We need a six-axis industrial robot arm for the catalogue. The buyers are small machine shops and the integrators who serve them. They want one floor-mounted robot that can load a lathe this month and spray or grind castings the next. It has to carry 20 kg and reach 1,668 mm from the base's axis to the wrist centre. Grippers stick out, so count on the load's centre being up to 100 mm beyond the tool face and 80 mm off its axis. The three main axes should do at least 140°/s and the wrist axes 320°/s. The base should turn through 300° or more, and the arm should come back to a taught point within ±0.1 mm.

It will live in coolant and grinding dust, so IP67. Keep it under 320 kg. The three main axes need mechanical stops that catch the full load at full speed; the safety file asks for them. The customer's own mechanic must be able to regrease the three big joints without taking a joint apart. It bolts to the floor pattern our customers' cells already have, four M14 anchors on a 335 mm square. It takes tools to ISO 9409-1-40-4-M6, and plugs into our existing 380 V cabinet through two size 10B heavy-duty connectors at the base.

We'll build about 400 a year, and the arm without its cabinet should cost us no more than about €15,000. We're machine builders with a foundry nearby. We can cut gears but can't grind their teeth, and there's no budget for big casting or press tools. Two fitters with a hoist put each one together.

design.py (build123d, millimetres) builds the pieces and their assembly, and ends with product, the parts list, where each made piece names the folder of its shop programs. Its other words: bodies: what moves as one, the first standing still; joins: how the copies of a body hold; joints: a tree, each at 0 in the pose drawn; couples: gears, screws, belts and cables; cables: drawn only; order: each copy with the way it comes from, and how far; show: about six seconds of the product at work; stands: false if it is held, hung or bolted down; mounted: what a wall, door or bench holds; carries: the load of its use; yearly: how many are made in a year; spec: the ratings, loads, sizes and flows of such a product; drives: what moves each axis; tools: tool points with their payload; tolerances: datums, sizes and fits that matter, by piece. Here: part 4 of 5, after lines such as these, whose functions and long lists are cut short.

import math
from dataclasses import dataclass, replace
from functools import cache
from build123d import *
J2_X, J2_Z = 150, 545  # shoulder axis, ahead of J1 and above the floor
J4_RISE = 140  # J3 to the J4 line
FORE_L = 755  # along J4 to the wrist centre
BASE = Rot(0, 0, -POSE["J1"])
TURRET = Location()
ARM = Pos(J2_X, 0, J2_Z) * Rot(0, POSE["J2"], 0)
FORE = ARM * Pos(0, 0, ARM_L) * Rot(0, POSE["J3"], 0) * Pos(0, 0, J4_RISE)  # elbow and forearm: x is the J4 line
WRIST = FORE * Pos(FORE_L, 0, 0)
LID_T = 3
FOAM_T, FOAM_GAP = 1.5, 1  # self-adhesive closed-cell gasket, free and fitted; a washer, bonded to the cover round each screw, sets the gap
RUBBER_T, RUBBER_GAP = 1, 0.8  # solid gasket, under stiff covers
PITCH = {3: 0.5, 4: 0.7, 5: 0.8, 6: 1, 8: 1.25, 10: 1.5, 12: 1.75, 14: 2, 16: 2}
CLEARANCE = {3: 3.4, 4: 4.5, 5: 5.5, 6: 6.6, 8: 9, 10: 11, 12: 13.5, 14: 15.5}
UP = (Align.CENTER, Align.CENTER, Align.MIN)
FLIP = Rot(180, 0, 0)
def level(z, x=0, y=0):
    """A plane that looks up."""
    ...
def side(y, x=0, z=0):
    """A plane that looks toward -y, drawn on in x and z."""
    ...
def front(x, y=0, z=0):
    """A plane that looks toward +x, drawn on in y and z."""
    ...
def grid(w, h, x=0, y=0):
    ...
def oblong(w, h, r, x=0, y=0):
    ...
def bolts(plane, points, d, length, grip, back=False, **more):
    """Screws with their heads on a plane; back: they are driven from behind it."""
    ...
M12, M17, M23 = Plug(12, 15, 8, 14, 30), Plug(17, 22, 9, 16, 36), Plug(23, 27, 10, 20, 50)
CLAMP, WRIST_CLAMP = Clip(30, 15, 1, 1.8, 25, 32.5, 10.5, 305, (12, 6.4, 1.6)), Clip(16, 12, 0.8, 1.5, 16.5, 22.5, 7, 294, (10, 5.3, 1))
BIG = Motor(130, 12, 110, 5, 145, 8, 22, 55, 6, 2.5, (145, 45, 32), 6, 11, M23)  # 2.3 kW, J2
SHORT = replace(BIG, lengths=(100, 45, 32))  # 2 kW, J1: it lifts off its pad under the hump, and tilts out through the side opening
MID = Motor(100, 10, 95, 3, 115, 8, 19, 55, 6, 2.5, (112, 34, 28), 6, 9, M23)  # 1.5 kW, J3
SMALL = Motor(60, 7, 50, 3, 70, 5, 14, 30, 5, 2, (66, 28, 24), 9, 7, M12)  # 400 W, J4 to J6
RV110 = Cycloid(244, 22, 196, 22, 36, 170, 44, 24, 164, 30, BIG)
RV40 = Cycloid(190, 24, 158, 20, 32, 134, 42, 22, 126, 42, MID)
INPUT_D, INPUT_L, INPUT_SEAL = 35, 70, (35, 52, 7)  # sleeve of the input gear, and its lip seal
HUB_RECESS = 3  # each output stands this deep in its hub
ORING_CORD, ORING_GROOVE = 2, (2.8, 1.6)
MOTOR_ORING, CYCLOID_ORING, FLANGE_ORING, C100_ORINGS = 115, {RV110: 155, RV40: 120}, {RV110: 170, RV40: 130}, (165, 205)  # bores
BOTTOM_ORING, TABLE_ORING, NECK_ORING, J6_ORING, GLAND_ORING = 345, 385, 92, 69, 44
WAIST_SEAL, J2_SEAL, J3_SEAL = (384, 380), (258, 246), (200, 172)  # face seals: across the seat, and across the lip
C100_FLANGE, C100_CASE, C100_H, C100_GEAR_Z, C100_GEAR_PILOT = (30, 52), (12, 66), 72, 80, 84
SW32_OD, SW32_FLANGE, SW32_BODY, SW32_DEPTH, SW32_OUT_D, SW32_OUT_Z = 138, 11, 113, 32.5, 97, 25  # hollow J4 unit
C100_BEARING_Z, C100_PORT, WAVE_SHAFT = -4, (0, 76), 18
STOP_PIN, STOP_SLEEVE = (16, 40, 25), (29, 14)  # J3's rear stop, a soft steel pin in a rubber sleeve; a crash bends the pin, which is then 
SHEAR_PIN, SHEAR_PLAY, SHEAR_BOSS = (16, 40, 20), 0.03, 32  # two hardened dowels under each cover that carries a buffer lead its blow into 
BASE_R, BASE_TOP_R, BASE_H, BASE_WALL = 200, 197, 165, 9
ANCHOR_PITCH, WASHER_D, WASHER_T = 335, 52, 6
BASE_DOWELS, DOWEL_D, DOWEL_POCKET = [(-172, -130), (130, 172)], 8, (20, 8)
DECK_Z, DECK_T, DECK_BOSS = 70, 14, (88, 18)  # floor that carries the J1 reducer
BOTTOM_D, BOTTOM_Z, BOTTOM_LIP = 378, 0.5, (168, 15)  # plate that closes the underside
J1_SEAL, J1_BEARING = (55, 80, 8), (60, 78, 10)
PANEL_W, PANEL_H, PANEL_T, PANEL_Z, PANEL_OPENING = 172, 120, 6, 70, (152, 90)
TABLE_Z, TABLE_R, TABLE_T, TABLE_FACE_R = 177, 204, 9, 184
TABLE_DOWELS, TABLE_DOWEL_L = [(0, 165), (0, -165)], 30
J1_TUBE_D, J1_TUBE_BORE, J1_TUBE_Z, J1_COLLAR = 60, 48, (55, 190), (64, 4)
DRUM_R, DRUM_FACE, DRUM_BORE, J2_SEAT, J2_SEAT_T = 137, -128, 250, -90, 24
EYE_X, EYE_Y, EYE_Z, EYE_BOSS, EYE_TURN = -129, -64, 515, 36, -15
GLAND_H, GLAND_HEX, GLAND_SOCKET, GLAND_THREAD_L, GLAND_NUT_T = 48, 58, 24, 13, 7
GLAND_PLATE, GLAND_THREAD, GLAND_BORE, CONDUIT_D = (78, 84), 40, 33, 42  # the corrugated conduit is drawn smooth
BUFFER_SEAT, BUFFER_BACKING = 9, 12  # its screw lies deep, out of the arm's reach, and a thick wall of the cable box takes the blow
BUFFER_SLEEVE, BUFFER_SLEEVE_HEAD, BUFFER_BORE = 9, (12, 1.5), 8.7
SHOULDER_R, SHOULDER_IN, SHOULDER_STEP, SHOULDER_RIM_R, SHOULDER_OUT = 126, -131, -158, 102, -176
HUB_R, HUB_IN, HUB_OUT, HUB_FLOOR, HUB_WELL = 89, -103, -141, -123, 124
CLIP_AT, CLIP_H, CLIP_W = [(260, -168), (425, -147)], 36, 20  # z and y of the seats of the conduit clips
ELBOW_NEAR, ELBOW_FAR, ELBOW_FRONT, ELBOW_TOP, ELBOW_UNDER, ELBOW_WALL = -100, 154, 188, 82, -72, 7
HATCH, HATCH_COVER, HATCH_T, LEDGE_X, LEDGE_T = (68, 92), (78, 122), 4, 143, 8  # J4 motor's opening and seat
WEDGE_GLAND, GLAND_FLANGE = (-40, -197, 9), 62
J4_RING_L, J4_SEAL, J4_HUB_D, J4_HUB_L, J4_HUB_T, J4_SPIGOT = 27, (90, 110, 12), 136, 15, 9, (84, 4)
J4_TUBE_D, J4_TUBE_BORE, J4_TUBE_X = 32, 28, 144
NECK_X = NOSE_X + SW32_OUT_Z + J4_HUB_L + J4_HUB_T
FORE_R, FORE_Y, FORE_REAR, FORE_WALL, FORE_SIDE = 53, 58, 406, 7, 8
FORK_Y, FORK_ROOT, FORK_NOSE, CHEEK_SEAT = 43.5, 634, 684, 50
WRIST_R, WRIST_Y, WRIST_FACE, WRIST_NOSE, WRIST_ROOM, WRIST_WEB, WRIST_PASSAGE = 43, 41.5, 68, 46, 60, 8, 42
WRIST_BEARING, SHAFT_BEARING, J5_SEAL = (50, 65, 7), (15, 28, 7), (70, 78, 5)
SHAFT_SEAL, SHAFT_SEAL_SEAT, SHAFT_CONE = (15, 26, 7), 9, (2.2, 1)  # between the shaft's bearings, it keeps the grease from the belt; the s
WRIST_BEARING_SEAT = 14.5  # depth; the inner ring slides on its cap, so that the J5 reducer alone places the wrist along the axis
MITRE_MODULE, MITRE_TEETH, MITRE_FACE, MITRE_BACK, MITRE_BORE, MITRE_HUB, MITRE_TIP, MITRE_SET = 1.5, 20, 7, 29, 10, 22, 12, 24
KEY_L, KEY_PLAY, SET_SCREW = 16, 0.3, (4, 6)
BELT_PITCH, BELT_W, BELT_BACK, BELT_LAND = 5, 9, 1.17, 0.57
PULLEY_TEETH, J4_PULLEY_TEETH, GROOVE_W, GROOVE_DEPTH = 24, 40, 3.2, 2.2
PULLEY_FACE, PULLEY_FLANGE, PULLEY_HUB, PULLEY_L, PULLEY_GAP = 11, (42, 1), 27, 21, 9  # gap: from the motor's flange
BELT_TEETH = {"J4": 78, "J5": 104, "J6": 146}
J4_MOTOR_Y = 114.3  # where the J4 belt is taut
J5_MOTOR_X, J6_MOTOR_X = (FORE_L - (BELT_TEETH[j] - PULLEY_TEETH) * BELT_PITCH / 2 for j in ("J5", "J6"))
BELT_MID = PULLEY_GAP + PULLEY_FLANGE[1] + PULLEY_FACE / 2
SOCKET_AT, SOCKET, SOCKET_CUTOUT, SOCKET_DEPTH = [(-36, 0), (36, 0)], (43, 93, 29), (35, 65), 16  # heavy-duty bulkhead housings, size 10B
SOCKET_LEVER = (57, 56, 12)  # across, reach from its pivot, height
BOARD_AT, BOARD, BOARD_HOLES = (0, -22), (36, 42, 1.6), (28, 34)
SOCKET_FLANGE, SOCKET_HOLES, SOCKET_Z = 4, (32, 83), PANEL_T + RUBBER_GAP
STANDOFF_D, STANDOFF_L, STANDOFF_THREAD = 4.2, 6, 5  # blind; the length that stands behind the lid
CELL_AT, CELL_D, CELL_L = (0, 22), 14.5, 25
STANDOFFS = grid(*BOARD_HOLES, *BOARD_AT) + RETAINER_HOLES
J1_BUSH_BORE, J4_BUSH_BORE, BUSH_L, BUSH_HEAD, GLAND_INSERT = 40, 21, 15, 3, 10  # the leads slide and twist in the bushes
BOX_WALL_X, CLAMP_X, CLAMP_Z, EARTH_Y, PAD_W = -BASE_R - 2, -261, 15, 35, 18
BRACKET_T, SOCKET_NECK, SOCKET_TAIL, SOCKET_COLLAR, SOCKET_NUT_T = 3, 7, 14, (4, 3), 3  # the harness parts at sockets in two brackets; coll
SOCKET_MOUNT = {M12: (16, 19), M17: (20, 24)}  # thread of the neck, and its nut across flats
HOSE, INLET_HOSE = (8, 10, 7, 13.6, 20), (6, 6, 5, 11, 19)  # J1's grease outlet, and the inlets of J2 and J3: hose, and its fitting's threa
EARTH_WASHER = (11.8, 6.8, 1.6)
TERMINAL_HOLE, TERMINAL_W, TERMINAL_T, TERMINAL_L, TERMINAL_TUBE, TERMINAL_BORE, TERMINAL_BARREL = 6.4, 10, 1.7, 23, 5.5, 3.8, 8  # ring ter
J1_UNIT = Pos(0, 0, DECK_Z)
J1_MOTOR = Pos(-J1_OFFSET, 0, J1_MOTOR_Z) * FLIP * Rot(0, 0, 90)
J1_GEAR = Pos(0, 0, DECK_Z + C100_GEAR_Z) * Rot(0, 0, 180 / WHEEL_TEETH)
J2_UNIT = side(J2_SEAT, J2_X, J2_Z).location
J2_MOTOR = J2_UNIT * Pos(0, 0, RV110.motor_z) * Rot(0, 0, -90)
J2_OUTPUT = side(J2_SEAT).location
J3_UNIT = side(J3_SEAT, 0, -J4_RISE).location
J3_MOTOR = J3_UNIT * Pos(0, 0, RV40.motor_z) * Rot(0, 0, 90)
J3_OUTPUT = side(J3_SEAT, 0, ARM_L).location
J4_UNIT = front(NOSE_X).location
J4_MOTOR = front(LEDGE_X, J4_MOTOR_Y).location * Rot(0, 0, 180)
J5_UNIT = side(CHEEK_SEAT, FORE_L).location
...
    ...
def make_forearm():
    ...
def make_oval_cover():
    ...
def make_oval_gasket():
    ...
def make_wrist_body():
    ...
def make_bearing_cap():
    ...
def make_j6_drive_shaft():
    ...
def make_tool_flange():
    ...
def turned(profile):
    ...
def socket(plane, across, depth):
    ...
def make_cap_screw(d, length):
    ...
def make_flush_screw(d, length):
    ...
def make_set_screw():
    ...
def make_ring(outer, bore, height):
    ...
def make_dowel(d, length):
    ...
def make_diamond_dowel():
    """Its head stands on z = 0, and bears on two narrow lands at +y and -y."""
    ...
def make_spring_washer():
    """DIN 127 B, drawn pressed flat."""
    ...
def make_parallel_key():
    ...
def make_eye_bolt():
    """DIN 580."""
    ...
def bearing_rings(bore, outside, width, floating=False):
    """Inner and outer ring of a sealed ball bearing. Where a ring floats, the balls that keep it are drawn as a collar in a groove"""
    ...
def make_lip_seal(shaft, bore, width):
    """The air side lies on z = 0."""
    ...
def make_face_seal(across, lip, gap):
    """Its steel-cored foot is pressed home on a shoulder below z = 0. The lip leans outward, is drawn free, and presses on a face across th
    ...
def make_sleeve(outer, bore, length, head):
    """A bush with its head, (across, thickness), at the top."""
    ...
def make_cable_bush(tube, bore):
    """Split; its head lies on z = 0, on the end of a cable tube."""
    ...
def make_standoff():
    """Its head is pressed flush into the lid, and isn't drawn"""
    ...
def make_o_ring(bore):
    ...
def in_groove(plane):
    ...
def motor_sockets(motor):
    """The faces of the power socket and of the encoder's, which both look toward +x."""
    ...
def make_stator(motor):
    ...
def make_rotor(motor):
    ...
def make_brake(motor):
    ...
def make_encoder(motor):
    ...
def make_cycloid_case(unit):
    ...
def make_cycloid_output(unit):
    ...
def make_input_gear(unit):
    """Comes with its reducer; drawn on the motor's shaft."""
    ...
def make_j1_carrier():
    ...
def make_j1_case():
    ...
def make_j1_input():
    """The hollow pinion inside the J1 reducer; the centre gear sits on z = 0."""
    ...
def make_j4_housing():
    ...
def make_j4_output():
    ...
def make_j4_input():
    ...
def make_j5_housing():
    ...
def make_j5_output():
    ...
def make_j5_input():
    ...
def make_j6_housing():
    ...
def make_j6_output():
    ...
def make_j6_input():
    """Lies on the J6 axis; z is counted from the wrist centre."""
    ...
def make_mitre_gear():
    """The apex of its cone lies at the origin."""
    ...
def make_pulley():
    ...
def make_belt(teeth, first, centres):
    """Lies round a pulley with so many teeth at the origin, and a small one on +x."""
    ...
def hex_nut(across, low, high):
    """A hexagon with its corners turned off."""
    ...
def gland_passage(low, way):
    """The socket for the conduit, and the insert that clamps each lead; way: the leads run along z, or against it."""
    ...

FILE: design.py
def make_conduit_gland():
    with BuildPart() as gland:
        spin([(0, -GLAND_THREAD_L), (GLAND_THREAD / 2, -GLAND_THREAD_L), (GLAND_THREAD / 2, 0), (27, 0), (27, GLAND_H, 4), (0, GLAND_H)])
        add(hex_nut(GLAND_HEX, 0, GLAND_H - 14))
        gland_passage(-GLAND_THREAD_L, 1)
    return gland.part

def make_gland_nut():
    with BuildPart() as nut:
        add(hex_nut(46, 0, GLAND_NUT_T))
        Hole(GLAND_THREAD / 2)
    return nut.part


def make_flanged_gland():
    with BuildPart() as gland:
        slab(oblong(GLAND_FLANGE, GLAND_FLANGE, 7), Plane.XY, GLAND_BOLTS.grip)
        spin([(0, 0), (24, 0), (24, 16), (27, 18), (27, GLAND_H, 4), (0, GLAND_H)])
        add(hex_nut(GLAND_HEX - 4, 18, GLAND_H - 6))
        gland_passage(0, -1)
        clearance(GLAND_BOLTS)
    return gland.part


def make_conduit_clip():
    r = CONDUIT_D / 2 + 0.2
    with BuildPart() as clip:
        with BuildSketch(side(CLIP_W / 2)):
            Polygon((-12, 0), (12, 0), (r, CLIP_H - 10), (-r, CLIP_H - 10), align=None)
            with Locations((0, CLIP_H)):
                Circle(r + 3)
                Circle(r, mode=Mode.SUBTRACT)
            with Locations((0, CLIP_H + r)):
                Rectangle(2 * r + 8, 18, mode=Mode.SUBTRACT)
        extrude(amount=CLIP_W, dir=(0, -1, 0))
        clearance(bolts(level(CLIP_BOLTS[0].grip), [(0, 0)], CLIP_BOLTS[0].d, 0, CLIP_BOLTS[0].grip, sink=CLIP_H))
    return clip.part


def make_clamp_band(clip):
    r, bend, leg = clip.h - clip.t / 2, 2 * clip.t, clip.legs - clip.t / 2
    fall = math.degrees(math.asin((clip.h - leg - bend) / (r + bend)))
    knee = (r + bend) * math.cos(math.radians(fall))
    with BuildPart() as band:
        with BuildLine(Plane.XZ) as path:
            Line((clip.end, clip.t / 2), (0, clip.t / 2))
            CenterArc((0, clip.h), r, -90, -270 - fall)
            CenterArc((knee, leg + bend), bend, 180 - fall, 90 + fall)
            Line((knee, leg), (clip.end, leg))
        with BuildSketch(front(clip.end, 0, clip.t / 2)):
            Rectangle(clip.w, clip.t)
        sweep(path=path.line)
        post(level(0, clip.hole), clip.washer[1], clip.legs, Mode.SUBTRACT)
        fillet(band.edges().filter_by(Axis.Z).group_by(Axis.X)[-1], 0.4 * clip.w)
    return band.part


def make_clamp_liner(clip):
    """A rubber channel over the band's edges."""
    high = clip.t + clip.liner
    with BuildPart() as liner:
        with BuildSketch(Plane.YZ) as channel:
            with Locations((0, high / 2 - 0.4)):
                Rectangle(clip.w + 2.4, high + 0.8)
            with Locations((0, clip.t / 2)):
                Rectangle(clip.w + 0.1, clip.t + 0.1, mode=Mode.SUBTRACT)
            with Locations((0, -0.5)):
                Rectangle(clip.w - 4, 1.2, mode=Mode.SUBTRACT)
        extrude(amount=clip.run)
        revolve(channel.sketch, Axis((0, 0, clip.h), (0, 1, 0)), clip.arc)
        split(bisect_by=Plane.XY)
    return liner.part


@cache
def make_plug(plug, angled=True):
    """The lead leaves along +x, or along +z. The contacts and the coding key aren't drawn"""
    r, bore, top = plug.nut / 2, plug.thread / 2, plug.bend + (plug.nut / 2 if angled else plug.arm)
    with BuildPart() as body:
        spin([(bore, -plug.reach), (r, -plug.reach), (r, 4), (r - 1, 4), (r - 1, top, 2), (0, top), (0, 0), (bore, 0)])
        if angled:
            spin([(0, 0), (r - 2, 0), (r - 2, plug.arm / 2), (r - 3, plug.arm), (0, plug.arm)], front(0, 0, plug.bend))
    return body.part


def socket_face(plug):
    return Pos(0, 0, SOCKET_NECK + plug.reach + 1)


def make_panel_socket(plug):
    """Moulded onto its lead, and fitted from behind; its collar seats on z = 0. The contacts aren't drawn"""
    neck, r, top = SOCKET_MOUNT[plug][0] / 2, plug.thread / 2, socket_face(plug).position.Z
    collar, back = neck + SOCKET_COLLAR[0] / 2, -SOCKET_COLLAR[1]
    return turned([(0, -SOCKET_TAIL), (neck - 1, -SOCKET_TAIL, 1), (neck, back), (collar, back), (collar, 0), (neck, 0), (neck, SOCKET_NECK), (r, SOCKET_NECK), (r, top), (0, top)])


def make_socket_nut(plug):
    neck, across = SOCKET_MOUNT[plug]
    with BuildPart() as nut:
        with BuildSketch():
            RegularPolygon(across / 2, 6, major_radius=False)
            Circle(neck / 2, mode=Mode.SUBTRACT)
        extrude(amount=SOCKET_NUT_T)
    return nut.part


def make_hose_fitting(hose, d, length, body, high):
    """Push-in; it seats on z = 0. The small one has a round body, and is driven by a key through its bore."""
    bore, way = hose / 2 + 0.1, hose - 2
    with BuildPart() as fitting:
        spin([(0, -length), (d / 2 - 0.8, -length), (d / 2, 0.8 - length), (d / 2, 0), (body / 2, 0), (body / 2, high - 2.5), (bore + 2, high - 2.5), (bore + 2, high), (0, high)])
        if hose == HOSE[0]:
            with BuildSketch() as hexagon:
                RegularPolygon(math.ceil(body) / 2, 6, major_radius=False)
            extrude(hexagon.sketch, 5)
        else:
            socket(level(3), way, 3)
        post(level(high), 2 * bore, 3 - high, Mode.SUBTRACT)
        post(level(-length), 0.6 * d, high, Mode.SUBTRACT)
    return fitting.part


def make_earth_terminal():
    """The palm lies on z = 0, and the wire leaves along +x."""
    end, palm = TERMINAL_L - TERMINAL_W / 2, EARTH_WASHER[0] / 2 + 0.5
    with BuildPart() as lug:
        with BuildSketch():
            Circle(TERMINAL_W / 2)
            with Locations((palm / 2, 0)):
                Rectangle(palm + 0.2, TERMINAL_W)
            Circle(TERMINAL_HOLE / 2, mode=Mode.SUBTRACT)
        extrude(amount=TERMINAL_T)
        with BuildSketch(Plane.YZ.offset(palm)):
            with Locations((0, TERMINAL_T / 2)):
                RectangleRounded(TERMINAL_W, TERMINAL_T, 0.2 * TERMINAL_T)
        with BuildSketch(Plane.YZ.offset(end - TERMINAL_BARREL)):
            with Locations((0, TERMINAL_TUBE / 2)):
                RectangleRounded(TERMINAL_TUBE, TERMINAL_TUBE, TERMINAL_TUBE / 2 - 0.02)
        loft()
        post(front(end, 0, TERMINAL_TUBE / 2), TERMINAL_TUBE, -TERMINAL_BARREL)
        post(front(end, 0, TERMINAL_TUBE / 2), TERMINAL_BORE, -TERMINAL_BARREL, Mode.SUBTRACT)
        with Locations((end - TERMINAL_BARREL + 1.3, 0, TERMINAL_TUBE)):
            Cylinder(0.8, TERMINAL_TUBE, mode=Mode.SUBTRACT)
    return lug.part


def socket_bolts():
    return bolts(level(SOCKET_FLANGE), grid(*SOCKET_HOLES), SOCKET_BOLTS.d, SOCKET_BOLTS.length, SOCKET_BOLTS.grip)


def make_socket_gasket():
    return gasket(outline(oblong(*SOCKET[:2], 4)), outline(oblong(*SOCKET_CUTOUT, 2)), level(-RUBBER_GAP), RUBBER_T, socket_bolts())


def make_socket(columns, rows):
    """Bulkhead housing with its insert and locking lever; the flange lies on z = 0."""
    (wide, long, high), (w, l) = SOCKET, SOCKET_CUTOUT
    with BuildPart() as housing:
        slab(oblong(wide, long, 4), Plane.XY, SOCKET_FLANGE)
        slab(oblong(wide - 4, l + 8, 4), Plane.XY, high)
        slab(oblong(w - 1, l - 1, 2), Plane.XY, -SOCKET_DEPTH)
        slab(oblong(w - 1, l + 3, 2), level(high), -12, Mode.SUBTRACT)
        with Locations(level(high - 12)), GridLocations((w - 7) / columns, (l - 9) / rows, columns, rows):
            Cylinder(1, 8, align=UP)
        across, reach, tall = SOCKET_LEVER
        with BuildPart() as lever:
            slab(oblong(across, reach + 6, 2, 0, reach / 2 - 3), level(high - 5), -tall)
            slab(oblong(across - 5, 2 * reach - 10, 1), level(high), -high, Mode.SUBTRACT)
        for s in (-1, 1):
            post(front(s * (across / 2 - 1), 0, high - 5 - tall / 2), 8, s * (wide - across - 4) / 2)
        clearance(socket_bolts())
    return housing.part


def make_cell():
    return turned([(0, 0), (CELL_D / 2, 0, 0.5), (CELL_D / 2, CELL_L, 0.5), (0, CELL_L)])


# ================================================================ screws: the body that they belong to, and where they sit
def set_in(frame, *patterns):
    """Joins patterns of one screw, and takes them from a link's frame into the product's."""
    return replace(patterns[0], places=tuple(frame * p for b in patterns for p in b.places))


ON_PANEL, ON_LID = BASE * PANEL.location, BASE * BATTERY.location
PAINTED = {
    "Zero block screw": ("base", set_in(BASE, ZERO_BOLTS)),
    "Panel screw": ("base", set_in(ON_PANEL, PANEL_BOLTS)),
    "Battery lid screw": ("base", set_in(ON_LID, BATTERY_BOLTS)),
    "J1 stop screw": ("base", set_in(BASE, STOP_BOLTS)),
    "Turret screw": ("turret", set_in(TURRET, TURRET_BOLTS)),
    "Turret front screw": ("turret", set_in(TURRET, FRONT_BOLTS)),
    "Dog screw": ("turret", set_in(TURRET, DOG_BOLT)),
    "Ear screw": ("turret", set_in(TURRET, EAR_BOLTS)),
    "Shoulder plug": ("turret", set_in(TURRET, TOP_PLUGS)),
    "J2 inlet plug": ("turret", set_in(TURRET, J2_INLET)),
    "Motor cover screw": ("turret", set_in(TURRET, COWL_BOLTS)),
    "Side cover screw": ("turret", set_in(TURRET, COVER_BOLTS)),
    "Box lid screw": ("turret", set_in(TURRET, LID_BOLTS)),
    "Gland plate screw": ("turret", set_in(TURRET, RAMP_BOLTS)),
    "Purge plug": ("turret", set_in(TURRET, PURGE_PLUG)),
    "J3 output screw": ("arm", set_in(ARM * J3_OUTPUT, OUTPUT_BOLTS[RV40])),
    "Hub plug": ("arm", set_in(ARM, J3_PLUG)),
    "Arm cover screw": ("arm", set_in(ARM, *ARM_COVER_BOLTS)),
    "Elbow ring screw": ("elbow", set_in(FORE, RING_BOLTS)),
    "J3 inlet plug": ("elbow", set_in(FORE, J3_INLET)),
    "Elbow plate screw": ("elbow", set_in(FORE, FAR_BOLTS)),
    "Hatch screw": ("elbow", set_in(FORE, HATCH_BOLTS)),
    "Elbow lid screw": ("elbow", set_in(FORE, WEDGE_LID_BOLTS)),
    "Neck screw": ("forearm", set_in(FORE, NECK_BOLTS)),
    "Oval cover screw": ("forearm", set_in(FORE, *[OVAL_BOLTS.at(o) for o in OVALS])),
    "J6 reducer screw": ("wrist", set_in(WRIST * J6_UNIT, J6_BOLTS)),
    "Wrist plug": ("wrist", set_in(WRIST, *WRIST_PLUGS)),
    "Tool flange screw": ("flange", set_in(WRIST * J6_UNIT, TOOL_BOLTS)),
}
BRIGHT = {
    "Bottom plate screw": ("base", set_in(BASE, BOTTOM_BOLTS)),
    "Socket screw": ("base", set_in(ON_PANEL, SOCKET_BOLTS)),
    "Board screw": ("base", set_in(ON_LID, BOARD_BOLTS)),
    "Retainer screw": ("base", set_in(ON_LID, RETAINER_BOLTS)),
    "Clamp screw": ("base", set_in(BASE * BOX_CLAMP, CLAMP_BOLT)),
    "Turntable clamp screw": ("turret", set_in(TABLE_CLAMP, CLAMP_BOLT)),
    "Bracket screw": ("turret", set_in(TURRET, BRACKET_BOLTS)),
    "Strip screw": ("elbow", set_in(FORE, STRIP_BOLTS)),
    "Elbow clamp screw": ("elbow", set_in(FORE * ELBOW_CLAMP, WRIST_CLAMP_BOLT)),
    "Forearm clamp screw": ("forearm", set_in(FORE * FORE_CLAMP, WRIST_CLAMP_BOLT)),
    "Earth screw": ("base", set_in(BASE, EARTH_BOLT)),
    "J1 grease plug": ("base", set_in(BASE, J1_PLUG)),
    "Drain plug": ("base", set_in(BASE, DRAIN_PLUG)),
    "J2 grease plug": ("arm", set_in(ARM, J2_PLUG)),
    "Disc screw": ("arm", set_in(ARM, DISC_BOLTS)),
    "Gland screw": ("elbow", set_in(FORE * UPPER_GLAND, GLAND_BOLTS)),
}
BLACK = {
    "Anchor screw": ("base", set_in(BASE, ANCHORS)),
    "J1 carrier screw": ("base", set_in(BASE * J1_UNIT, C100_BOLTS)),
    "Centre gear screw": ("J1 input", set_in(J1_GEAR, WHEEL_BOLTS)),
    "Turntable screw": ("turret", set_in(TURRET, TABLE_BOLTS)),
    "Pinion screw": ("J1 rotor", set_in(J1_MOTOR, PINION_BOLT)),
    "J1 motor screw": ("turret", set_in(J1_MOTOR, BIG_BOLTS)),
    "J2 case screw": ("turret", set_in(J2_UNIT, CASE_BOLTS[RV110])),
    "J2 flange screw": ("turret", set_in(J2_UNIT, ADAPTER_BOLTS[RV110])),
    "J2 motor screw": ("turret", set_in(J2_MOTOR, BIG_BOLTS)),
    "J2 gear screw": ("J2 rotor", set_in(J2_UNIT, INPUT_BOLT[RV110])),
    "Buffer screw": ("turret", set_in(TURRET, *[BUFFER_BOLT.at(b) for b in BUFFERS])),
    "J2 output screw": ("arm", set_in(ARM * J2_OUTPUT, OUTPUT_BOLTS[RV110])),
    "Clip screw": ("arm", set_in(ARM, *CLIP_BOLTS)),
    "J3 case screw": ("elbow", set_in(FORE * J3_UNIT, CASE_BOLTS[RV40])),
    "J3 flange screw": ("elbow", set_in(FORE * J3_UNIT, ADAPTER_BOLTS[RV40])),
    "J3 motor screw": ("elbow", set_in(FORE * J3_MOTOR, MID_BOLTS)),
    "J3 gear screw": ("J3 rotor", set_in(FORE * J3_UNIT, INPUT_BOLT[RV40])),
    "Elbow box screw": ("elbow", set_in(FORE, WEDGE_BOLTS)),
    "J4 reducer screw": ("elbow", set_in(FORE * J4_UNIT, J4_RING_BOLTS)),
    "J4 pulley screw": ("J4 input", set_in(FORE * J4_UNIT, J4_PULLEY_BOLTS)),
    "J4 motor screw": ("elbow", set_in(FORE * J4_MOTOR, SMALL_BOLTS)),
    "J4 plate screw": ("elbow", set_in(FORE * J4_MOTOR, PLATE_BOLTS)),
    "J4 hub screw": ("forearm", set_in(FORE * J4_UNIT, J4_HUB_BOLTS)),
    "J5 motor screw": ("forearm", set_in(FORE * J5_MOTOR, SMALL_BOLTS)),
    "J5 plate screw": ("forearm", set_in(FORE * J5_MOTOR, PLATE_BOLTS)),
    "J6 motor screw": ("forearm", set_in(FORE * J6_MOTOR, SMALL_BOLTS)),
    "J6 plate screw": ("forearm", set_in(FORE * J6_MOTOR, PLATE_BOLTS)),
    "J5 reducer screw": ("forearm", set_in(FORE * J5_UNIT, CHEEK_BOLTS)),
    "Bearing cap screw": ("forearm", set_in(FORE * J6_CAP, CHEEK_BOLTS)),
    "J5 output screw": ("wrist", set_in(WRIST * J5_OUTPUT, J5_OUTPUT_BOLTS)),
}
SCREWS = PAINTED | BRIGHT | BLACK


def screws(name):
    b = SCREWS[name][1]
    return [place * (make_flush_screw if b.flush else make_cap_screw)(b.d, b.length) for place in b.places]


def each(places, piece):
    return [place * piece for place in places]


def dowel(frame, pin, diamond=False):
    return frame * pin.place * Pos(0, 0, pin.inside - pin.length) * (make_diamond_dowel() if diamond else make_dowel(pin.d, pin.length))


def gap_washers(name):
    """One round each screw of a cover that lies on foam."""
    b = SCREWS[name][1]
    return each(b.mouths, make_ring(2 * b.d, b.d + (0.3 if b.d == 5 else 0.1), FOAM_GAP))


GAP_WASHERS = {"Side cover washer": "Side cover screw", "Box lid washer": "Box lid screw", "Gland plate washer": "Gland plate screw",
               "Elbow plate washer": "Elbow plate screw", "Elbow lid washer": "Elbow lid screw", "Hatch washer": "Hatch screw"}
SOCKETS = [ON_PANEL * Pos(*at, SOCKET_Z) for at in SOCKET_AT]
EARTH = BASE * Pos(CLAMP_X, EARTH_Y, CLAMP_Z) * Rot(0, 0, 180)
CLAMPS, WRIST_CLAMPS = [BASE * BOX_CLAMP, TABLE_CLAMP], [FORE * ELBOW_CLAMP, FORE * FORE_CLAMP]
FITTINGS = [J1_OUTLET.places[0], PURGE_PLUG.places[0] * Pos(0, 0, -PURGE_PLUG.through) * FLIP]
INLETS = [frame * Pos(0, 0, u.motor_z) * FLANGE_INLET[u].places[0] for frame, u in ((J2_UNIT, RV110), (FORE * J3_UNIT, RV40))]
INLETS += [SEAM_INLET.places[0], FORE * J3_INLET.places[0] * Pos(0, 0, -J3_INLET.through) * FLIP]
SHEAR_DOWELS = [(TURRET, pin) for pin in COVER_DOWELS] + [(FORE, pin) for pin in BOX_DOWELS]
ARM_DOWELS = [(ARM * J2_OUTPUT, OUTPUT_DOWEL[RV110]), (ARM * J3_OUTPUT, OUTPUT_DOWEL[RV40])]
SMALL_DOWELS = [(FORE * J4_UNIT, J4_DOWEL), (FORE * J4_UNIT, NECK_DOWEL), (WRIST * J5_OUTPUT, J5_DOWEL), (WRIST * J6_UNIT, J6_DOWEL)]
WRIST_MOTORS = [FORE * m for m in (J4_MOTOR, J5_MOTOR, J6_MOTOR)]
# joint: motor, its body and place, and how its power plug and its encoder's are turned; at 90 degrees the lead leaves toward the motor's flange
MOTORS = {"J1": (SHORT, "turret", J1_MOTOR, (180, 180)), "J2": (BIG, "turret", J2_MOTOR, (90, 45)), "J3": (MID, "elbow", FORE * J3_MOTOR, (90, 135)),
          "J4": (SMALL, "elbow", WRIST_MOTORS[0], (90, 90)), "J5": (SMALL, "forearm", WRIST_MOTORS[1], (90, 90)), "J6": (SMALL, "forearm", WRIST_MOTORS[2], (90, 90))}
POWER_PLUGS, ENCODER_PLUGS = ([at * motor_sockets(motor)[k].location * Rot(0, 0, turns[k]) for motor, _, at, turns in MOTORS.values()] for k in (0, 1))
PORTS = [(port.location, plug) for port, plug in zip(TURRET_PORTS, PORT_PLUGS)] + [(FORE * port.location, M12) for port in ELBOW_PORTS]
PORTS_OF = {size: [place for place, plug in PORTS if plug is size] for size in SOCKET_MOUNT}
PULLEYS = [m * Pos(0, 0, PULLEY_GAP) for m in WRIST_MOTORS] + [FORE * J5_UNIT * Pos(0, 0, CHEEK_SEAT - FORE_Y - PULLEY_GAP) * FLIP, FORE * J6_SHAFT * Pos(0, 0, FORE_Y + PULLEY_GAP)]
MITRE_GEARS = [FORE * J6_SHAFT, WRIST * J6_INPUT]
SHAFT_BEARINGS = [FORE * J6_SHAFT * Pos(0, 0, z) for z in (MITRE_BACK, FORE_Y - SHAFT_BEARING[2])]

if __name__ == "__main__":
    j1_inner, j1_outer = bearing_rings(*J1_BEARING, floating=True)
    wrist_inner, wrist_outer = bearing_rings(*WRIST_BEARING, floating=True)
    shaft_inner, shaft_outer = bearing_rings(*SHAFT_BEARING)
    cycloids = ((RV110, J2_MOTOR), (RV40, FORE * J3_MOTOR))
    assembly = Compound(children=[
        BASE * make_base(),  # Base-1
        *each([BASE * m for m in (p * Pos(0, 0, -WASHER_T) for p in ANCHORS.places)], make_anchor_washer()),  # Anchor washer
        BASE * make_bottom_plate(),  # Bottom plate-1
        in_groove(level(BOTTOM_Z + LID_T).reverse()) * make_o_ring(BOTTOM_ORING),  # Bottom O-ring-1
        BASE * make_zero_block(),  # Zero block-1
        ON_PANEL * make_connector_panel(),  # Connector panel-1
        ON_PANEL * make_panel_gasket(),  # Panel gasket-1
        SOCKETS[0] * make_socket(4, 8),  # Power socket-1
        SOCKETS[1] * make_socket(6, 7),  # Signal socket-1
        *each(SOCKETS, make_socket_gasket()),  # Socket gasket
        ON_LID * make_battery_lid(),  # Battery lid-1
        ON_LID * make_battery_lid_gasket(),  # Battery lid gasket-1
        *each([ON_LID * Pos(*at, PANEL_T) * FLIP for at in STANDOFFS], make_standoff()),  # Standoff
        *each(CLAMPS, make_clamp_band(CLAMP)),  # Harness clamp
        *each(CLAMPS, make_clamp_liner(CLAMP)),  # Clamp liner
        *each([c * Pos(CLAMP.hole, 0, CLAMP.legs) for c in CLAMPS], make_ring(*CLAMP.washer)),  # Clamp washer
        *each(WRIST_CLAMPS, make_clamp_band(WRIST_CLAMP)),  # Wrist harness clamp
        *each(WRIST_CLAMPS, make_clamp_liner(WRIST_CLAMP)),  # Wrist clamp liner
        *each([c * Pos(WRIST_CLAMP.hole, 0, WRIST_CLAMP.legs) for c in WRIST_CLAMPS], make_ring(*WRIST_CLAMP.washer)),  # Wrist clamp washer
        EARTH * make_earth_terminal(),  # Earth terminal-1
        EARTH * Pos(0, 0, TERMINAL_T) * make_spring_washer(),  # Earth washer-1
        ON_LID * Pos(*BOARD_AT, -STANDOFF_L) * FLIP * make_battery_board(),  # Battery board-1
        *each([ON_LID * RETAINER * side(CELL_L / 2, s * CELL_D / 2, CELL_D / 2).location for s in (-1, 1)], make_cell()),  # Backup cell
        ON_LID * RETAINER * make_cell_retainer(),  # Cell retainer-1
        BASE * make_j1_stop(),  # J1 stop-1
        dowel(ARM, J3_STOP),  # Stop pin-1
        ARM * J3_STOP.place * FLIP * make_stop_sleeve(),  # Stop sleeve-1
        *[dowel(*at) for at in SHEAR_DOWELS],  # Shear dowel

        Pos(0, 0, BASE_H) * make_face_seal(*WAIST_SEAL, TABLE_Z - TABLE_T - BASE_H),  # Waist seal-1
        Pos(0, 0, DECK_Z - HUB_RECESS - J1_SEAL[2] - 1) * make_lip_seal(*J1_SEAL),  # J1 seal-1
        BASE * J1_UNIT * make_j1_carrier(),  # J1 reducer carrier-1
        J1_UNIT * make_j1_case(),  # J1 reducer case-1
        J1_GEAR * make_j1_input(),  # J1 reducer pinion-1
        J1_UNIT * in_groove(Plane.YX) * make_o_ring(C100_ORINGS[0]),  # J1 carrier O-ring-1
        J1_UNIT * in_groove(level(C100_FLANGE[1])) * make_o_ring(C100_ORINGS[1]),  # J1 case O-ring-1
        J1_GEAR * Pos(0, 0, C100_BEARING_Z) * j1_inner,  # J1 bearing inner ring-1
        J1_GEAR * Pos(0, 0, C100_BEARING_Z) * j1_outer,  # J1 bearing outer ring-1
        J1_GEAR * make_centre_gear(),  # Centre gear-1
        make_turntable(),  # Turntable-1
        Pos(0, 0, J1_TUBE_Z[0]) * make_j1_cable_tube(),  # J1 cable tube-1
        Pos(*TABLE_DOWELS[0], TABLE_Z - TABLE_T) * make_dowel(DOWEL_D, TABLE_DOWEL_L),  # Dowel-1
        dowel(TURRET, TABLE_DIAMOND, diamond=True),  # Diamond dowel-1
        *[dowel(*at, diamond=True) for at in ARM_DOWELS],  # Arm dowel
        *[dowel(*at) for at in SMALL_DOWELS],  # Small dowel
        *each([Pos(0, 0, J1_TUBE_Z[1]), Pos(0, 0, J1_TUBE_Z[0]) * FLIP], make_cable_bush(J1_TUBE_BORE, J1_BUSH_BORE)),  # J1 cable bush
        *each(FITTINGS, make_hose_fitting(*HOSE)),  # Hose fitting
        *each(INLETS, make_hose_fitting(*INLET_HOSE)),  # Inlet fitting
        in_groove(level(TABLE_Z)) * make_o_ring(TABLE_ORING),  # Turntable O-ring-1
        J1_MOTOR * make_stator(SHORT),  # Waist stator-1
        J1_MOTOR * make_rotor(SHORT),  # Waist rotor-1
        J1_MOTOR * make_brake(SHORT),  # Waist brake-1
        J1_MOTOR * make_encoder(SHORT),  # Waist encoder-1
        J2_MOTOR * make_stator(BIG),  # Shoulder stator-1
        J2_MOTOR * make_rotor(BIG),  # Shoulder rotor-1
        J2_MOTOR * make_brake(BIG),  # Shoulder brake-1
        J2_MOTOR * make_encoder(BIG),  # Shoulder encoder-1
        *each([m * in_groove(Plane.XY) for m in (J1_MOTOR, J2_MOTOR)], make_o_ring(MOTOR_ORING)),  # Motor O-ring
        J1_MOTOR * Pos(0, 0, BIG.shoulder) * make_j1_pinion(),  # J1 pinion-1
        J1_MOTOR * PINION_BOLT.mouths[0] * make_ring(*PINION_WASHER),  # Pinion washer-1
        make_turret(),  # Turret-1
        EYE_HOLE.places[0] * Rot(0, 0, EYE_TURN) * make_eye_bolt(),  # Eye bolt-1
        J2_UNIT * make_cycloid_case(RV110),  # J2 reducer case-1
        ARM * J2_OUTPUT * make_cycloid_output(RV110),  # J2 reducer output-1
        J2_MOTOR * make_input_gear(RV110),  # J2 input gear-1
        J2_UNIT * Pos(0, 0, RV110.motor_z) * make_j2_motor_flange(),  # J2 motor flange-1
        *each([m * Pos(0, 0, u.adapter - 3 - INPUT_SEAL[2]) for u, m in cycloids], make_lip_seal(*INPUT_SEAL)),  # Input seal
        J2_UNIT * in_groove(level(-RV110.pilot_l).reverse()) * make_o_ring(FLANGE_ORING[RV110]),  # J2 flange O-ring-1
        J2_UNIT * in_groove(level(RV110.out_z)) * make_o_ring(CYCLOID_ORING[RV110]),  # J2 O-ring-1
        side(DRUM_FACE, J2_X, J2_Z).location * make_face_seal(*J2_SEAL, DRUM_FACE - SHOULDER_IN),  # J2 face seal-1
        make_shoulder_motor_cover(),  # Shoulder motor cover-1
        make_motor_cover_gasket(),  # Motor cover gasket-1
        make_side_cover(),  # Side cover-1
        make_side_cover_gasket(),  # Side cover gasket-1
        *gap_washers("Side cover screw"),  # Side cover washer
        make_cable_box_lid(),  # Cable box lid-1
        make_box_lid_gasket(),  # Box lid gasket-1
        *gap_washers("Box lid screw"),  # Box lid washer
        GLAND_SEAT.location * make_gland_plate(),  # Gland plate-1
        GLAND_SEAT.location * make_gland_plate_gasket(),  # Gland plate gasket-1
        *gap_washers("Gland plate screw"),  # Gland plate washer
        *each([g * in_groove(Plane.YX) for g in (LOWER_GLAND, FORE * UPPER_GLAND)], make_o_ring(GLAND_ORING)),  # Gland O-ring
        LOWER_GLAND * make_conduit_gland(),  # Conduit gland-1
        GLAND_SEAT.location * FLIP * make_gland_nut(),  # Gland nut-1
        *each(BUFFERS, make_buffer()),  # Buffer
        *each([b * BUFFER_BOLT.mouths[0] for b in BUFFERS], make_sleeve(BUFFER_SLEEVE, CLEARANCE[BUFFER_BOLT.d], BUFFER_SEAT, BUFFER_SLEEVE_HEAD)),  # Buffer sleeve
        ARM * make_lower_arm(),  # Lower arm-1
        ARM * make_shoulder_disc(),  # Shoulder disc-1
        ARM * make_arm_cover(),  # Arm cover-1
        *each([ARM * b.mouths[0] for b in CLIP_BOLTS], make_conduit_clip()),  # Conduit clip
        FORE * make_elbow_housing(),  # Elbow housing-1
        FORE * J3_UNIT * make_cycloid_case(RV40),  # J3 reducer case-1
        ARM * J3_OUTPUT * make_cycloid_output(RV40),  # J3 reducer output-1
        FORE * J3_MOTOR * make_input_gear(RV40),  # J3 input gear-1
        FORE * J3_UNIT * Pos(0, 0, RV40.motor_z) * make_j3_motor_flange(),  # J3 motor flange-1
        FORE * J3_UNIT * in_groove(level(-RV40.pilot_l).reverse()) * make_o_ring(FLANGE_ORING[RV40]),  # J3 flange O-ring-1
        FORE * J3_UNIT * in_groove(level(RV40.out_z)) * make_o_ring(CYCLOID_ORING[RV40]),  # J3 O-ring-1
        FORE * side(ELBOW_NEAR, 0, -J4_RISE).location * make_face_seal(*J3_SEAL, ELBOW_NEAR - HUB_IN),  # J3 face seal-1
        FORE * J3_MOTOR * make_stator(MID),  # Elbow stator-1
        FORE * J3_MOTOR * make_rotor(MID),  # Elbow rotor-1
        FORE * J3_MOTOR * make_brake(MID),  # Elbow brake-1
        FORE * J3_MOTOR * make_encoder(MID),  # Elbow encoder-1
        FORE * make_elbow_plate(),  # Elbow plate-1
        FORE * make_elbow_plate_gasket(),  # Elbow plate gasket-1
        *gap_washers("Elbow plate screw"),  # Elbow plate washer
        FORE * make_hatch_cover(),  # Hatch cover-1
        FORE * make_hatch_gasket(),  # Hatch gasket-1
        *gap_washers("Hatch screw"),  # Hatch washer
        FORE * make_elbow_box_gasket(),  # Elbow box gasket-1
        FORE * make_elbow_box(),  # Elbow box-1
        FORE * make_elbow_buffer(),  # Elbow buffer-1
        FORE * make_elbow_box_lid(),  # Elbow box lid-1
        FORE * make_elbow_lid_gasket(),  # Elbow lid gasket-1
        *gap_washers("Elbow lid screw"),  # Elbow lid washer
        FORE * UPPER_GLAND * make_flanged_gland(),  # Flanged gland-1
        FORE * J4_UNIT * make_j4_housing(),  # J4 reducer housing-1
        FORE * J4_UNIT * make_j4_output(),  # J4 reducer output-1
        FORE * J4_UNIT * make_j4_input(),  # J4 reducer input-1
        FORE * J4_UNIT * make_j4_pulley(),  # J4 pulley-1
        FORE * J4_UNIT * make_j4_seal_ring(),  # J4 seal ring-1
        FORE * J4_UNIT * Pos(0, 0, SW32_FLANGE + J4_RING_L) * FLIP * make_lip_seal(*J4_SEAL),  # J4 seal-1
        FORE * J4_UNIT * make_j4_hub(),  # J4 hub-1
        FORE * J4_UNIT * make_j4_cable_tube(),  # J4 cable tube-1
        *each([FORE * front(NECK_X + J4_SPIGOT[1] + 3).location, FORE * front(J4_TUBE_X).location * FLIP], make_cable_bush(J4_TUBE_BORE, J4_BUSH_BORE)),  # J4 cable bush
        FORE * in_groove(front(NECK_X)) * make_o_ring(NECK_ORING),  # Neck O-ring-1
        *each(WRIST_MOTORS, make_stator(SMALL)),  # Wrist stator
        *each(WRIST_MOTORS, make_rotor(SMALL)),  # Wrist rotor
        *each(WRIST_MOTORS, make_brake(SMALL)),  # Wrist brake
        *each(WRIST_MOTORS, make_encoder(SMALL)),  # Wrist encoder
        *each(WRIST_MOTORS, make_motor_plate()),  # Motor plate
        *each(POWER_PLUGS[:3], make_plug(M23)),  # Power plug
        *each(POWER_PLUGS[3:], make_plug(M12)),  # Wrist power plug
        *each(ENCODER_PLUGS, make_plug(M12)),  # Encoder plug
        make_turret_bracket(),  # Turret bracket-1
        FORE * make_socket_strip(),  # Socket strip-1
        *each(PORTS_OF[M17], make_panel_socket(M17)),  # M17 socket
        *each([p * Pos(0, 0, BRACKET_T) for p in PORTS_OF[M17]], make_socket_nut(M17)),  # M17 nut
        *each([p * socket_face(M17) for p in PORTS_OF[M17]], make_plug(M17, False)),  # M17 plug
        *each(PORTS_OF[M12], make_panel_socket(M12)),  # M12 socket
        *each([p * Pos(0, 0, BRACKET_T) for p in PORTS_OF[M12]], make_socket_nut(M12)),  # M12 nut
        *each([p * socket_face(M12) for p in PORTS_OF[M12]], make_plug(M12, False)),  # M12 plug
        *each(PULLEYS, make_pulley()),  # Pulley
        *each([p * PULLEY_SET for p in PULLEYS] + [g * MITRE_SET_SCREW for g in MITRE_GEARS], make_set_screw()),  # Set screw
        FORE * front(LEDGE_X + BELT_MID).location * make_belt(BELT_TEETH["J4"], J4_PULLEY_TEETH, J4_MOTOR_Y),  # J4 belt-1
        FORE * side(FORE_Y + BELT_MID, J5_MOTOR_X).location * make_belt(BELT_TEETH["J5"], PULLEY_TEETH, FORE_L - J5_MOTOR_X),  # J5 belt-1
        FORE * side(-FORE_Y - BELT_MID, J6_MOTOR_X).location * make_belt(BELT_TEETH["J6"], PULLEY_TEETH, FORE_L - J6_MOTOR_X),  # J6 belt-1
        FORE * make_forearm(),  # Forearm-1
        *each([FORE * o for o in OVALS], make_oval_cover()),  # Oval cover
        *each([FORE * o for o in OVALS], make_oval_gasket()),  # Oval gasket
        FORE * J5_UNIT * make_j5_housing(),  # J5 reducer housing-1
        FORE * J5_UNIT * make_j5_output(),  # J5 reducer output-1
        FORE * J5_UNIT * make_j5_input(),  # J5 reducer input-1
        FORE * J6_CAP * make_bearing_cap(),  # Bearing cap-1
        WRIST * side(WRIST_BEARING_SEAT - WRIST_Y).location * wrist_inner,  # Wrist bearing inner ring-1
        WRIST * side(WRIST_BEARING_SEAT - WRIST_Y).location * wrist_outer,  # Wrist bearing outer ring-1
        *each(SHAFT_BEARINGS, shaft_inner),  # Shaft bearing inner ring
        *each(SHAFT_BEARINGS, shaft_outer),  # Shaft bearing outer ring
        FORE * J6_SHAFT * Pos(0, 0, MITRE_BACK + SHAFT_BEARING[2] + SHAFT_SEAL_SEAT) * FLIP * make_lip_seal(*SHAFT_SEAL),  # J6 shaft seal-1
        FORE * J6_SHAFT * make_j6_drive_shaft(),  # J6 drive shaft-1
        FORE * J6_SHAFT * SHAFT_KEY * make_parallel_key(),  # Parallel key-1
        *each(MITRE_GEARS, make_mitre_gear()),  # Mitre gear
        WRIST * make_wrist_body(),  # Wrist body-1
        *each([WRIST * side(-WRIST_Y).location * FLIP, WRIST * side(WRIST_Y).location], make_lip_seal(*J5_SEAL)),  # J5 seal
        WRIST * J6_UNIT * make_j6_housing(),  # J6 reducer housing-1
        WRIST * J6_UNIT * in_groove(Plane.YX) * make_o_ring(J6_ORING),  # J6 O-ring-1
        WRIST * J6_UNIT * make_j6_output(),  # J6 reducer output-1
        WRIST * J6_INPUT * make_j6_input(),  # J6 reducer input-1
        WRIST * J6_UNIT * make_tool_flange(),  # Tool flange-1
        *screws("Zero block screw"),  # Zero block screw
        *screws("Panel screw"),  # Panel screw
        *screws("Battery lid screw"),  # Battery lid screw
        *screws("J1 stop screw"),  # J1 stop screw
        *screws("Turret screw"),  # Turret screw
        *screws("Turret front screw"),  # Turret front screw
        *screws("Dog screw"),  # Dog screw
        *screws("Ear screw"),  # Ear screw
        *screws("Shoulder plug"),  # Shoulder plug
        *screws("Motor cover screw"),  # Motor cover screw
        *screws("Side cover screw"),  # Side cover screw
        *screws("Box lid screw"),  # Box lid screw
        *screws("Gland plate screw"),  # Gland plate screw
        *screws("Purge plug"),  # Purge plug
        *screws("J3 output screw"),  # J3 output screw
        *screws("Hub plug"),  # Hub plug
        *screws("Arm cover screw"),  # Arm cover screw
        *screws("Elbow ring screw"),  # Elbow ring screw
        *screws("Elbow plate screw"),  # Elbow plate screw
        *screws("Hatch screw"),  # Hatch screw
        *screws("Elbow lid screw"),  # Elbow lid screw
        *screws("Neck screw"),  # Neck screw
        *screws("Oval cover screw"),  # Oval cover screw
        *screws("J6 reducer screw"),  # J6 reducer screw
        *screws("Wrist plug"),  # Wrist plug
        *screws("Tool flange screw"),  # Tool flange screw
        *screws("Bottom plate screw"),  # Bottom plate screw
        *screws("Socket screw"),  # Socket screw
        *screws("Board screw"),  # Board screw
        *screws("Retainer screw"),  # Retainer screw
        *screws("Clamp screw"),  # Clamp screw
        *screws("Turntable clamp screw"),  # Turntable clamp screw
        *screws("Bracket screw"),  # Bracket screw
        *screws("Strip screw"),  # Strip screw
        *screws("Elbow clamp screw"),  # Elbow clamp screw
        *screws("Forearm clamp screw"),  # Forearm clamp screw
        *screws("Earth screw"),  # Earth screw
        *screws("J1 grease plug"),  # J1 grease plug
        *screws("Drain plug"),  # Drain plug
        *screws("J2 inlet plug"),  # J2 inlet plug
        *screws("J3 inlet plug"),  # J3 inlet plug
        *screws("J2 grease plug"),  # J2 grease plug
        *screws("Disc screw"),  # Disc screw
        *screws("Gland screw"),  # Gland screw
        *screws("Anchor screw"),  # Anchor screw
        *screws("J1 carrier screw"),  # J1 carrier screw
        *screws("Centre gear screw"),  # Centre gear screw
        *screws("Turntable screw"),  # Turntable screw
        *screws("Pinion screw"),  # Pinion screw
        *screws("J1 motor screw"),  # J1 motor screw
        *screws("J2 case screw"),  # J2 case screw
        *screws("J2 flange screw"),  # J2 flange screw
        *screws("J2 motor screw"),  # J2 motor screw
        *screws("J2 gear screw"),  # J2 gear screw
        *screws("Buffer screw"),  # Buffer screw
        *screws("J2 output screw"),  # J2 output screw
        *screws("Clip screw"),  # Clip screw
        *screws("J3 case screw"),  # J3 case screw
        *screws("J3 flange screw"),  # J3 flange screw
        *screws("J3 motor screw"),  # J3 motor screw
        *screws("J3 gear screw"),  # J3 gear screw
        *screws("Elbow box screw"),  # Elbow box screw
        *screws("J4 reducer screw"),  # J4 reducer screw
        *screws("J4 pulley screw"),  # J4 pulley screw
        *screws("J4 motor screw"),  # J4 motor screw
        *screws("J4 plate screw"),  # J4 plate screw
        *screws("J4 hub screw"),  # J4 hub screw
        *screws("J5 motor screw"),  # J5 motor screw
        *screws("J5 plate screw"),  # J5 plate screw
        *screws("J6 motor screw"),  # J6 motor screw
        *screws("J6 plate screw"),  # J6 plate screw
        *screws("J5 reducer screw"),  # J5 reducer screw
        *screws("Bearing cap screw"),  # Bearing cap screw
        *screws("J5 output screw"),  # J5 output screw
    ])


# ================================================================ the product
ORANGE = "#e8481f paint"
IRON, CAST_ALU, ALU, SHEET, STEEL, GEAR_STEEL = "ductile iron", "aluminium A356", "aluminium 6061-T6", "aluminium 5052-H32", "steel C45", "case-hardening steel 16MnCr5"
MADE = {
    "Base": (IRON, ORANGE), "Turntable": (IRON, ORANGE), "Turret": (IRON, ORANGE), "Lower arm": (IRON, ORANGE),
    "Shoulder motor cover": (CAST_ALU, ORANGE), "Side cover": (CAST_ALU, ORANGE), "Elbow housing": (CAST_ALU, ORANGE), "Elbow box": (CAST_ALU, ORANGE),
    "Forearm": (CAST_ALU, ORANGE), "Oval cover": (CAST_ALU, ORANGE), "Wrist body": (CAST_ALU, ORANGE),
    "Cable box lid": (SHEET, ORANGE), "Gland plate": (SHEET, ORANGE), "Arm cover": (SHEET, ORANGE), "Elbow plate": (SHEET, ORANGE), "Hatch cover": (SHEET, ORANGE), "Elbow box lid": (SHEET, ORANGE),
    "Connector panel": ("mild steel S235", ORANGE), "Battery lid": ("mild steel S235", ORANGE), "Zero block": ("mild steel S235", ORANGE), "Anchor washer": ("mild steel S235", "blackened steel"), "Motor plate": ("mild steel S235", "zinc steel"),
    "Cell retainer": ("PA12", "white plastic"), "Shoulder disc": ("stainless steel 304", "chrome"),
    "Centre gear": (GEAR_STEEL, "bright steel"), "J1 pinion": (GEAR_STEEL, "bright steel"),
    "J1 cable tube": (STEEL, "bright steel"), "J4 hub": (STEEL, ORANGE), "J6 drive shaft": (STEEL, "bright steel"), "Tool flange": (STEEL, "chrome"),
    "J2 motor flange": (ALU, "aluminium"), "J3 motor flange": (ALU, "aluminium"), "J4 seal ring": (ALU, ORANGE), "J4 cable tube": (ALU, "aluminium"), "J4 pulley": (ALU, "aluminium"), "Bearing cap": (ALU, "dark grey aluminium"),
    "Buffer": ("rubber NBR", "black rubber"), "Stop sleeve": ("rubber NBR", "black rubber"), "Battery board": ("FR4", "green"), "Bottom plate": ("mild steel S235", ORANGE),
    "J1 stop": ("structural steel S355", ORANGE), "Elbow buffer": ("rubber NBR", "#e8481f rubber"), "Turret bracket": ("mild steel S235", "zinc steel"), "Socket strip": ("mild steel S235", "zinc steel"),
    **{f"{place} gasket": ("foam", "black foam") for place in ("Side cover", "Box lid", "Gland plate", "Elbow plate", "Elbow lid", "Hatch")},  # closed-cell EPDM
    **{f"{place} gasket": ("rubber NBR", "black rubber") for place in ("Panel", "Battery lid", "Motor cover", "Elbow box", "Oval")},
}


def xyz(frame, *at):
    return [round(v, 3) for v in (frame * Pos(*at or (0, 0, 0))).position]


def way(frame, *along):
    return [round(v, 6) for v in (frame * Pos(*along or (0, 0, 1))).position - frame.position]


def thread(place, d, length, male=False, pitch=None):
    return {"male": male, "d": d, "pitch": pitch or PITCH[d], "from": xyz(place), "to": xyz(place, 0, 0, -length)}


def threads(*patterns):
    return [thread(mouth, b.d, b.thread) for b in patterns for mouth in b.mouths]


def bought(name, material, finish, grams, tapped_holes=(), **more):
    return {"bought": name, "material": material, "finish": finish, "grams": grams, **({"threads": tapped_holes} if tapped_holes else {}), **more}


def coupling(place, plug, male=False):
    return thread(place, plug.thread, plug.reach + male, male, 1)


def servo(prefix, name, grams, motor):
    end = threads(SHAFT_END[motor]) if motor in SHAFT_END else ()
    power, signal = ([coupling(face.location, plug, True)] for face, plug in zip(motor_sockets(motor), (motor.plug, M12)))
    on_stator, on_encoder = ([], power + signal) if motor is SMALL else (power, signal)
    looks = (("stator", "black paint", on_stator), ("rotor", "bright steel", end), ("brake", "dark grey paint", ()), ("encoder", "black plastic", on_encoder))
    return {f"{prefix} {part}": bought(name, "steel", finish, g, holes) for (part, finish, holes), g in zip(looks, grams)}


def unit(name, parts):
    return {part: bought(name, "alloy steel", finish, grams, threads(*patterns)) for part, (finish, grams, *patterns) in parts.items()}


def rubber(name, grams, **more):
    return bought(name, "rubber NBR", "black rubber", grams, **more)


pieces = {name: {"folder": name.lower().replace(" ", "_"), "material": material, "finish": finish} for name, (material, finish) in MADE.items()}
for group, finish in ((PAINTED, ORANGE), (BRIGHT, "zinc steel"), (BLACK, "blackened steel")):
    pieces |= {name: {"bought": f"ISO{10642 if b.flush else 4762} M{b.d}x{b.length}", "finish": finish} for name, (_, b) in group.items()}
SHIMS = {d: bought(f"shim ring {d} x {2 * d} x 1, steel, DIN 988", "steel", "bright steel", grams) for d, grams in ((4, 0.29), (6, 0.67))}
pieces |= {name: SHIMS.get(SCREWS[screw][1].d, {"bought": "ISO7089 M5"}) for name, screw in GAP_WASHERS.items()}
FITTED, P_CLIP = "with shaft seal, 24 V brake and absolute encoder", "cushioned harness clamp with long legs, for a bundle of 30 mm, steel band 15 wide, hole for M6"
SMALL_CLIP = "cushioned harness clamp with long legs, for a bundle of 16 mm, steel band 12 wide, hole for M5"
pieces |= servo("Waist", f"AC servo motor 130 mm, 2 kW, 9.55 N m, to 4500 rpm, 400 V 5 A, {FITTED}", (4900, 1600, 1500, 300), SHORT)
pieces |= servo("Shoulder", f"AC servo motor 130 mm, 2.3 kW, 15 N m, to 3000 rpm, 400 V 6 A, {FITTED}", (7000, 2200, 1500, 300), BIG)
pieces |= servo("Elbow", f"AC servo motor 100 mm, 1.5 kW, 4.77 N m, to 5000 rpm, 400 V 4.2 A, {FITTED}", (3400, 1200, 700, 200), MID)
pieces |= servo("Wrist", f"AC servo motor 60 mm, 400 W, 1.27 N m, to 6000 rpm, 400 V 1.4 A, {FITTED}", (950, 300, 330, 120), SMALL)
pieces |= unit("cycloidal reducer, hollow, size 100C, 36.75 to 1, 980 N m", {
    "J1 reducer carrier": ("bright steel", 12300), "J1 reducer case": ("grey steel", 6400, TABLE_BOLTS.at(J1_UNIT.inverse())), "J1 reducer pinion": ("bright steel", 800, WHEEL_BOLTS)})
pieces |= unit("cycloidal reducer, size 110E, 111 to 1, 1078 N m", {
    "J2 reducer case": ("grey steel", 6600, ADAPTER_BOLTS[RV110]), "J2 reducer output": ("bright steel", 10500, OUTPUT_BOLTS[RV110]), "J2 input gear": ("bright steel", 300)})
pieces |= unit("cycloidal reducer, size 40E, 121 to 1, 412 N m", {
    "J3 reducer case": ("grey steel", 3700, ADAPTER_BOLTS[RV40]), "J3 reducer output": ("bright steel", 5300, OUTPUT_BOLTS[RV40]), "J3 input gear": ("bright steel", 300)})
pieces |= unit("strain wave reducer, hollow, frame 32, 50 to 1, 76 N m", {
    "J4 reducer housing": (ORANGE, 2900), "J4 reducer output": ("bright steel", 950, J4_HUB_BOLTS), "J4 reducer input": ("bright steel", 350, J4_PULLEY_BOLTS)})
pieces |= unit("strain wave reducer with input shaft, high-torque, frame 20, 100 to 1, 52 N m", {
    "J5 reducer housing": ("grey steel", 620), "J5 reducer output": ("bright steel", 310, J5_OUTPUT_BOLTS), "J5 reducer input": ("bright steel", 160)})
pieces |= unit("strain wave reducer with input shaft, frame 20, 50 to 1, 25 N m", {
    "J6 reducer housing": (ORANGE, 850), "J6 reducer output": (ORANGE, 480, TOOL_BOLTS), "J6 reducer input": ("bright steel", 170)})
pieces |= unit("ball bearing 6812-2RS, 60 x 78 x 10", {"J1 bearing inner ring": ("ground steel", 43), "J1 bearing outer ring": ("ground steel", 60)})
pieces |= unit("ball bearing 6810-2RS, 50 x 65 x 7", {"Wrist bearing inner ring": ("ground steel", 21), "Wrist bearing outer ring": ("ground steel", 30)})
pieces |= unit("ball bearing 6902-2RS, 15 x 28 x 7", {"Shaft bearing inner ring": ("ground steel", 6), "Shaft bearing outer ring": ("ground steel", 10)})
for plug, rating, grams in ((M12, "coded for its lead: M, 630 V 8 A, or A, 8 poles, screened", (20, 2.8, 14)), (M17, "keyed, 5 poles and earth, 630 V 20 A", (38, 4.4, 45))):
    neck, size = SOCKET_MOUNT[plug][0], f"M{plug.thread}"
    name = f"circular panel socket {size} with moulded lead and lock nut, rear mount, {rating}, IP67"
    pieces |= {f"{size} socket": bought(name, "brass, nickel plated", "nickel", grams[0], [thread(Pos(0, 0, SOCKET_NECK), neck, SOCKET_NECK, True, 1.5), coupling(socket_face(plug), plug, True)]),
               f"{size} nut": bought(f"thin lock nut M{neck} x 1.5 for panel sockets", "brass, nickel plated", "nickel", grams[1], [thread(Pos(0, 0, SOCKET_NUT_T), neck, SOCKET_NUT_T, pitch=1.5)]),
               f"{size} plug": bought(f"moulded circular plug {size}, straight, {rating}, IP67", "TPU", "black plastic", grams[2], [coupling(Location(), plug)])}
pieces |= {
    "Anchor screw": bought("floor anchor M14 with socket head, drawn down to the floor", "steel 8.8", "blackened steel", 80, [thread(Location(), ANCHORS.d, ANCHORS.length, True)]),
    "Set screw": {"bought": "ISO4026 M{}x{}".format(*SET_SCREW)},
    "Dowel": {"bought": f"ISO2338 {DOWEL_D}x{TABLE_DOWEL_L}"},
    **{name: {"bought": "ISO2338 {}x{}".format(*size)} for name, size in (("Small dowel", SMALL_DOWEL), ("Stop pin", STOP_PIN))},
    **{name: bought("diamond locating pin, shouldered, head {3} f7, shank {0} m6 x {2}, {1} long".format(*DIAMOND_DOWEL, DOWEL_D), "hardened steel, 60 HRC", "ground steel", 7.6) for name in ("Diamond dowel", "Arm dowel")},
    "Clamp washer": {"bought": "ISO7089 M6"},
    "Wrist clamp washer": {"bought": "ISO7089 M5"},
    "Shear dowel": bought("hardened dowel pin {} m6 x {}, steel, ISO 8734".format(*SHEAR_PIN), "hardened steel, 60 HRC", "ground steel", 63),
    "Earth washer": bought("spring lock washer M6, DIN 127 B, 6.1 x 11.8 x 1.6", "zinc steel", "zinc steel", 0.855),

    "Standoff": bought(f"blind press-in standoff M3, {PANEL_T + STANDOFF_L} long, for a {STANDOFF_D} hole", "zinc steel", "zinc steel", 1.11, [thread(Pos(0, 0, PANEL_T + STANDOFF_L), BOARD_BOLTS.d, STANDOFF_THREAD)]),
    **{f"{place} O-ring": {"bought": f"ORING {bore}x{ORING_CORD}"} for place, bore in (("Bottom", BOTTOM_ORING), ("Turntable", TABLE_ORING), ("Neck", NECK_ORING), ("J6", J6_ORING), ("Gland", GLAND_ORING))},
    "J1 carrier O-ring": {"bought": f"ORING {C100_ORINGS[0]}x{ORING_CORD}"},
    "J1 case O-ring": {"bought": f"ORING {C100_ORINGS[1]}x{ORING_CORD}"},
    "Motor O-ring": {"bought": f"ORING {MOTOR_ORING}x{ORING_CORD}"},
    "J2 O-ring": {"bought": f"ORING {CYCLOID_ORING[RV110]}x{ORING_CORD}"},
    "J3 O-ring": {"bought": f"ORING {CYCLOID_ORING[RV40]}x{ORING_CORD}"},
    "J2 flange O-ring": {"bought": f"ORING {FLANGE_ORING[RV110]}x{ORING_CORD}"},
    "J3 flange O-ring": {"bought": f"ORING {FLANGE_ORING[RV40]}x{ORING_CORD}"},
    "J1 seal": rubber("rotary shaft seal 55 x 80 x 8, type A, nbr", 45),
    "Input seal": rubber("rotary shaft seal 35 x 52 x 7, type A, nbr", 17.9),
    "J4 seal": rubber("rotary shaft seal 90 x 110 x 12, type A, nbr", 82.9),
    "J5 seal": rubber("rotary shaft seal 70 x 78 x 5, slim section, nbr", 9),
    "J6 shaft seal": rubber("rotary shaft seal 15 x 26 x 7, type A, nbr", 5.5),
    "Waist seal": rubber("axial lip seal 384 x 364 x 6.8, steel core, nbr", 95),
    "J2 face seal": rubber("axial lip seal 258 x 230 x 6.8, steel core, nbr", 80),
    "J3 face seal": rubber("axial lip seal 200 x 156 x 6.8, steel core, nbr", 85),
    **{f"{j} belt": bought(f"timing belt round-tooth 5 mm, 9 wide, endless, {n * BELT_PITCH} long, {n} teeth", "rubber", "black rubber", round(0.153 * n, 1), flexible=True) for j, n in BELT_TEETH.items()},
    "Pulley": bought("timing pulley HTD 5M, 24 teeth, 9 mm belt, bore 14, keyway", "aluminium 6061", "aluminium", 38, [thread(PULLEY_SET * Pos(0, 0, 0.5), SET_SCREW[0], SET_SCREW[1] + 0.5)]),
    "Mitre gear": bought("mitre bevel gear, module 1.5, 20 teeth, bore 10, hardened", "case-hardened steel", "grey steel", 47, [thread(MITRE_SET_SCREW * Pos(0, 0, 0.5), SET_SCREW[0], SET_SCREW[1])]),
    "Parallel key": bought("parallel key DIN6885 A 5 x 5 x 16, steel C45", "steel C45", "bright steel", 2.93),
    "Pinion washer": bought("large or penny washer M8, 30 x 1.5, zinc steel", "mild steel", "zinc steel", 7.67),
    "Eye bolt": bought("eye bolt DIN580 M10, 230 kg, steel C15E, zinc-plated", "forged steel C15E", "zinc steel", 93, [thread(Location(), EYE_HOLE.d, EYE_HOLE.length, True)]),
    "Conduit gland": bought("conduit gland M40 x 1.5 for 42 mm corrugated conduit, with a split strain relief insert for 8 cables, IP67", "PA6", "black plastic", 85, [thread(Location(), GLAND_THREAD, GLAND_THREAD_L, True, 1.5)]),
    "Gland nut": bought("lock nut M40 x 1.5 for conduit glands", "PA6", "black plastic", 6, [thread(Pos(0, 0, GLAND_NUT_T), GLAND_THREAD, GLAND_NUT_T, pitch=1.5)]),
    "Flanged gland": bought("flanged conduit gland for 42 mm corrugated conduit, with a split strain relief insert for 8 cables, IP67", "PA6", "black plastic", 70),
    "Conduit clip": bought("conduit clip on a foot, for 42 mm corrugated conduit", "PA6", "black plastic", 22),
    "Harness clamp": bought(P_CLIP, "zinc steel", "zinc steel", 16.6),
    "Clamp liner": bought(P_CLIP, "rubber", "black rubber", 4.1, flexible=True),
    "Wrist harness clamp": bought(SMALL_CLIP, "zinc steel", "zinc steel", 7.1),
    "Wrist clamp liner": bought(SMALL_CLIP, "rubber", "black rubber", 1.7, flexible=True),
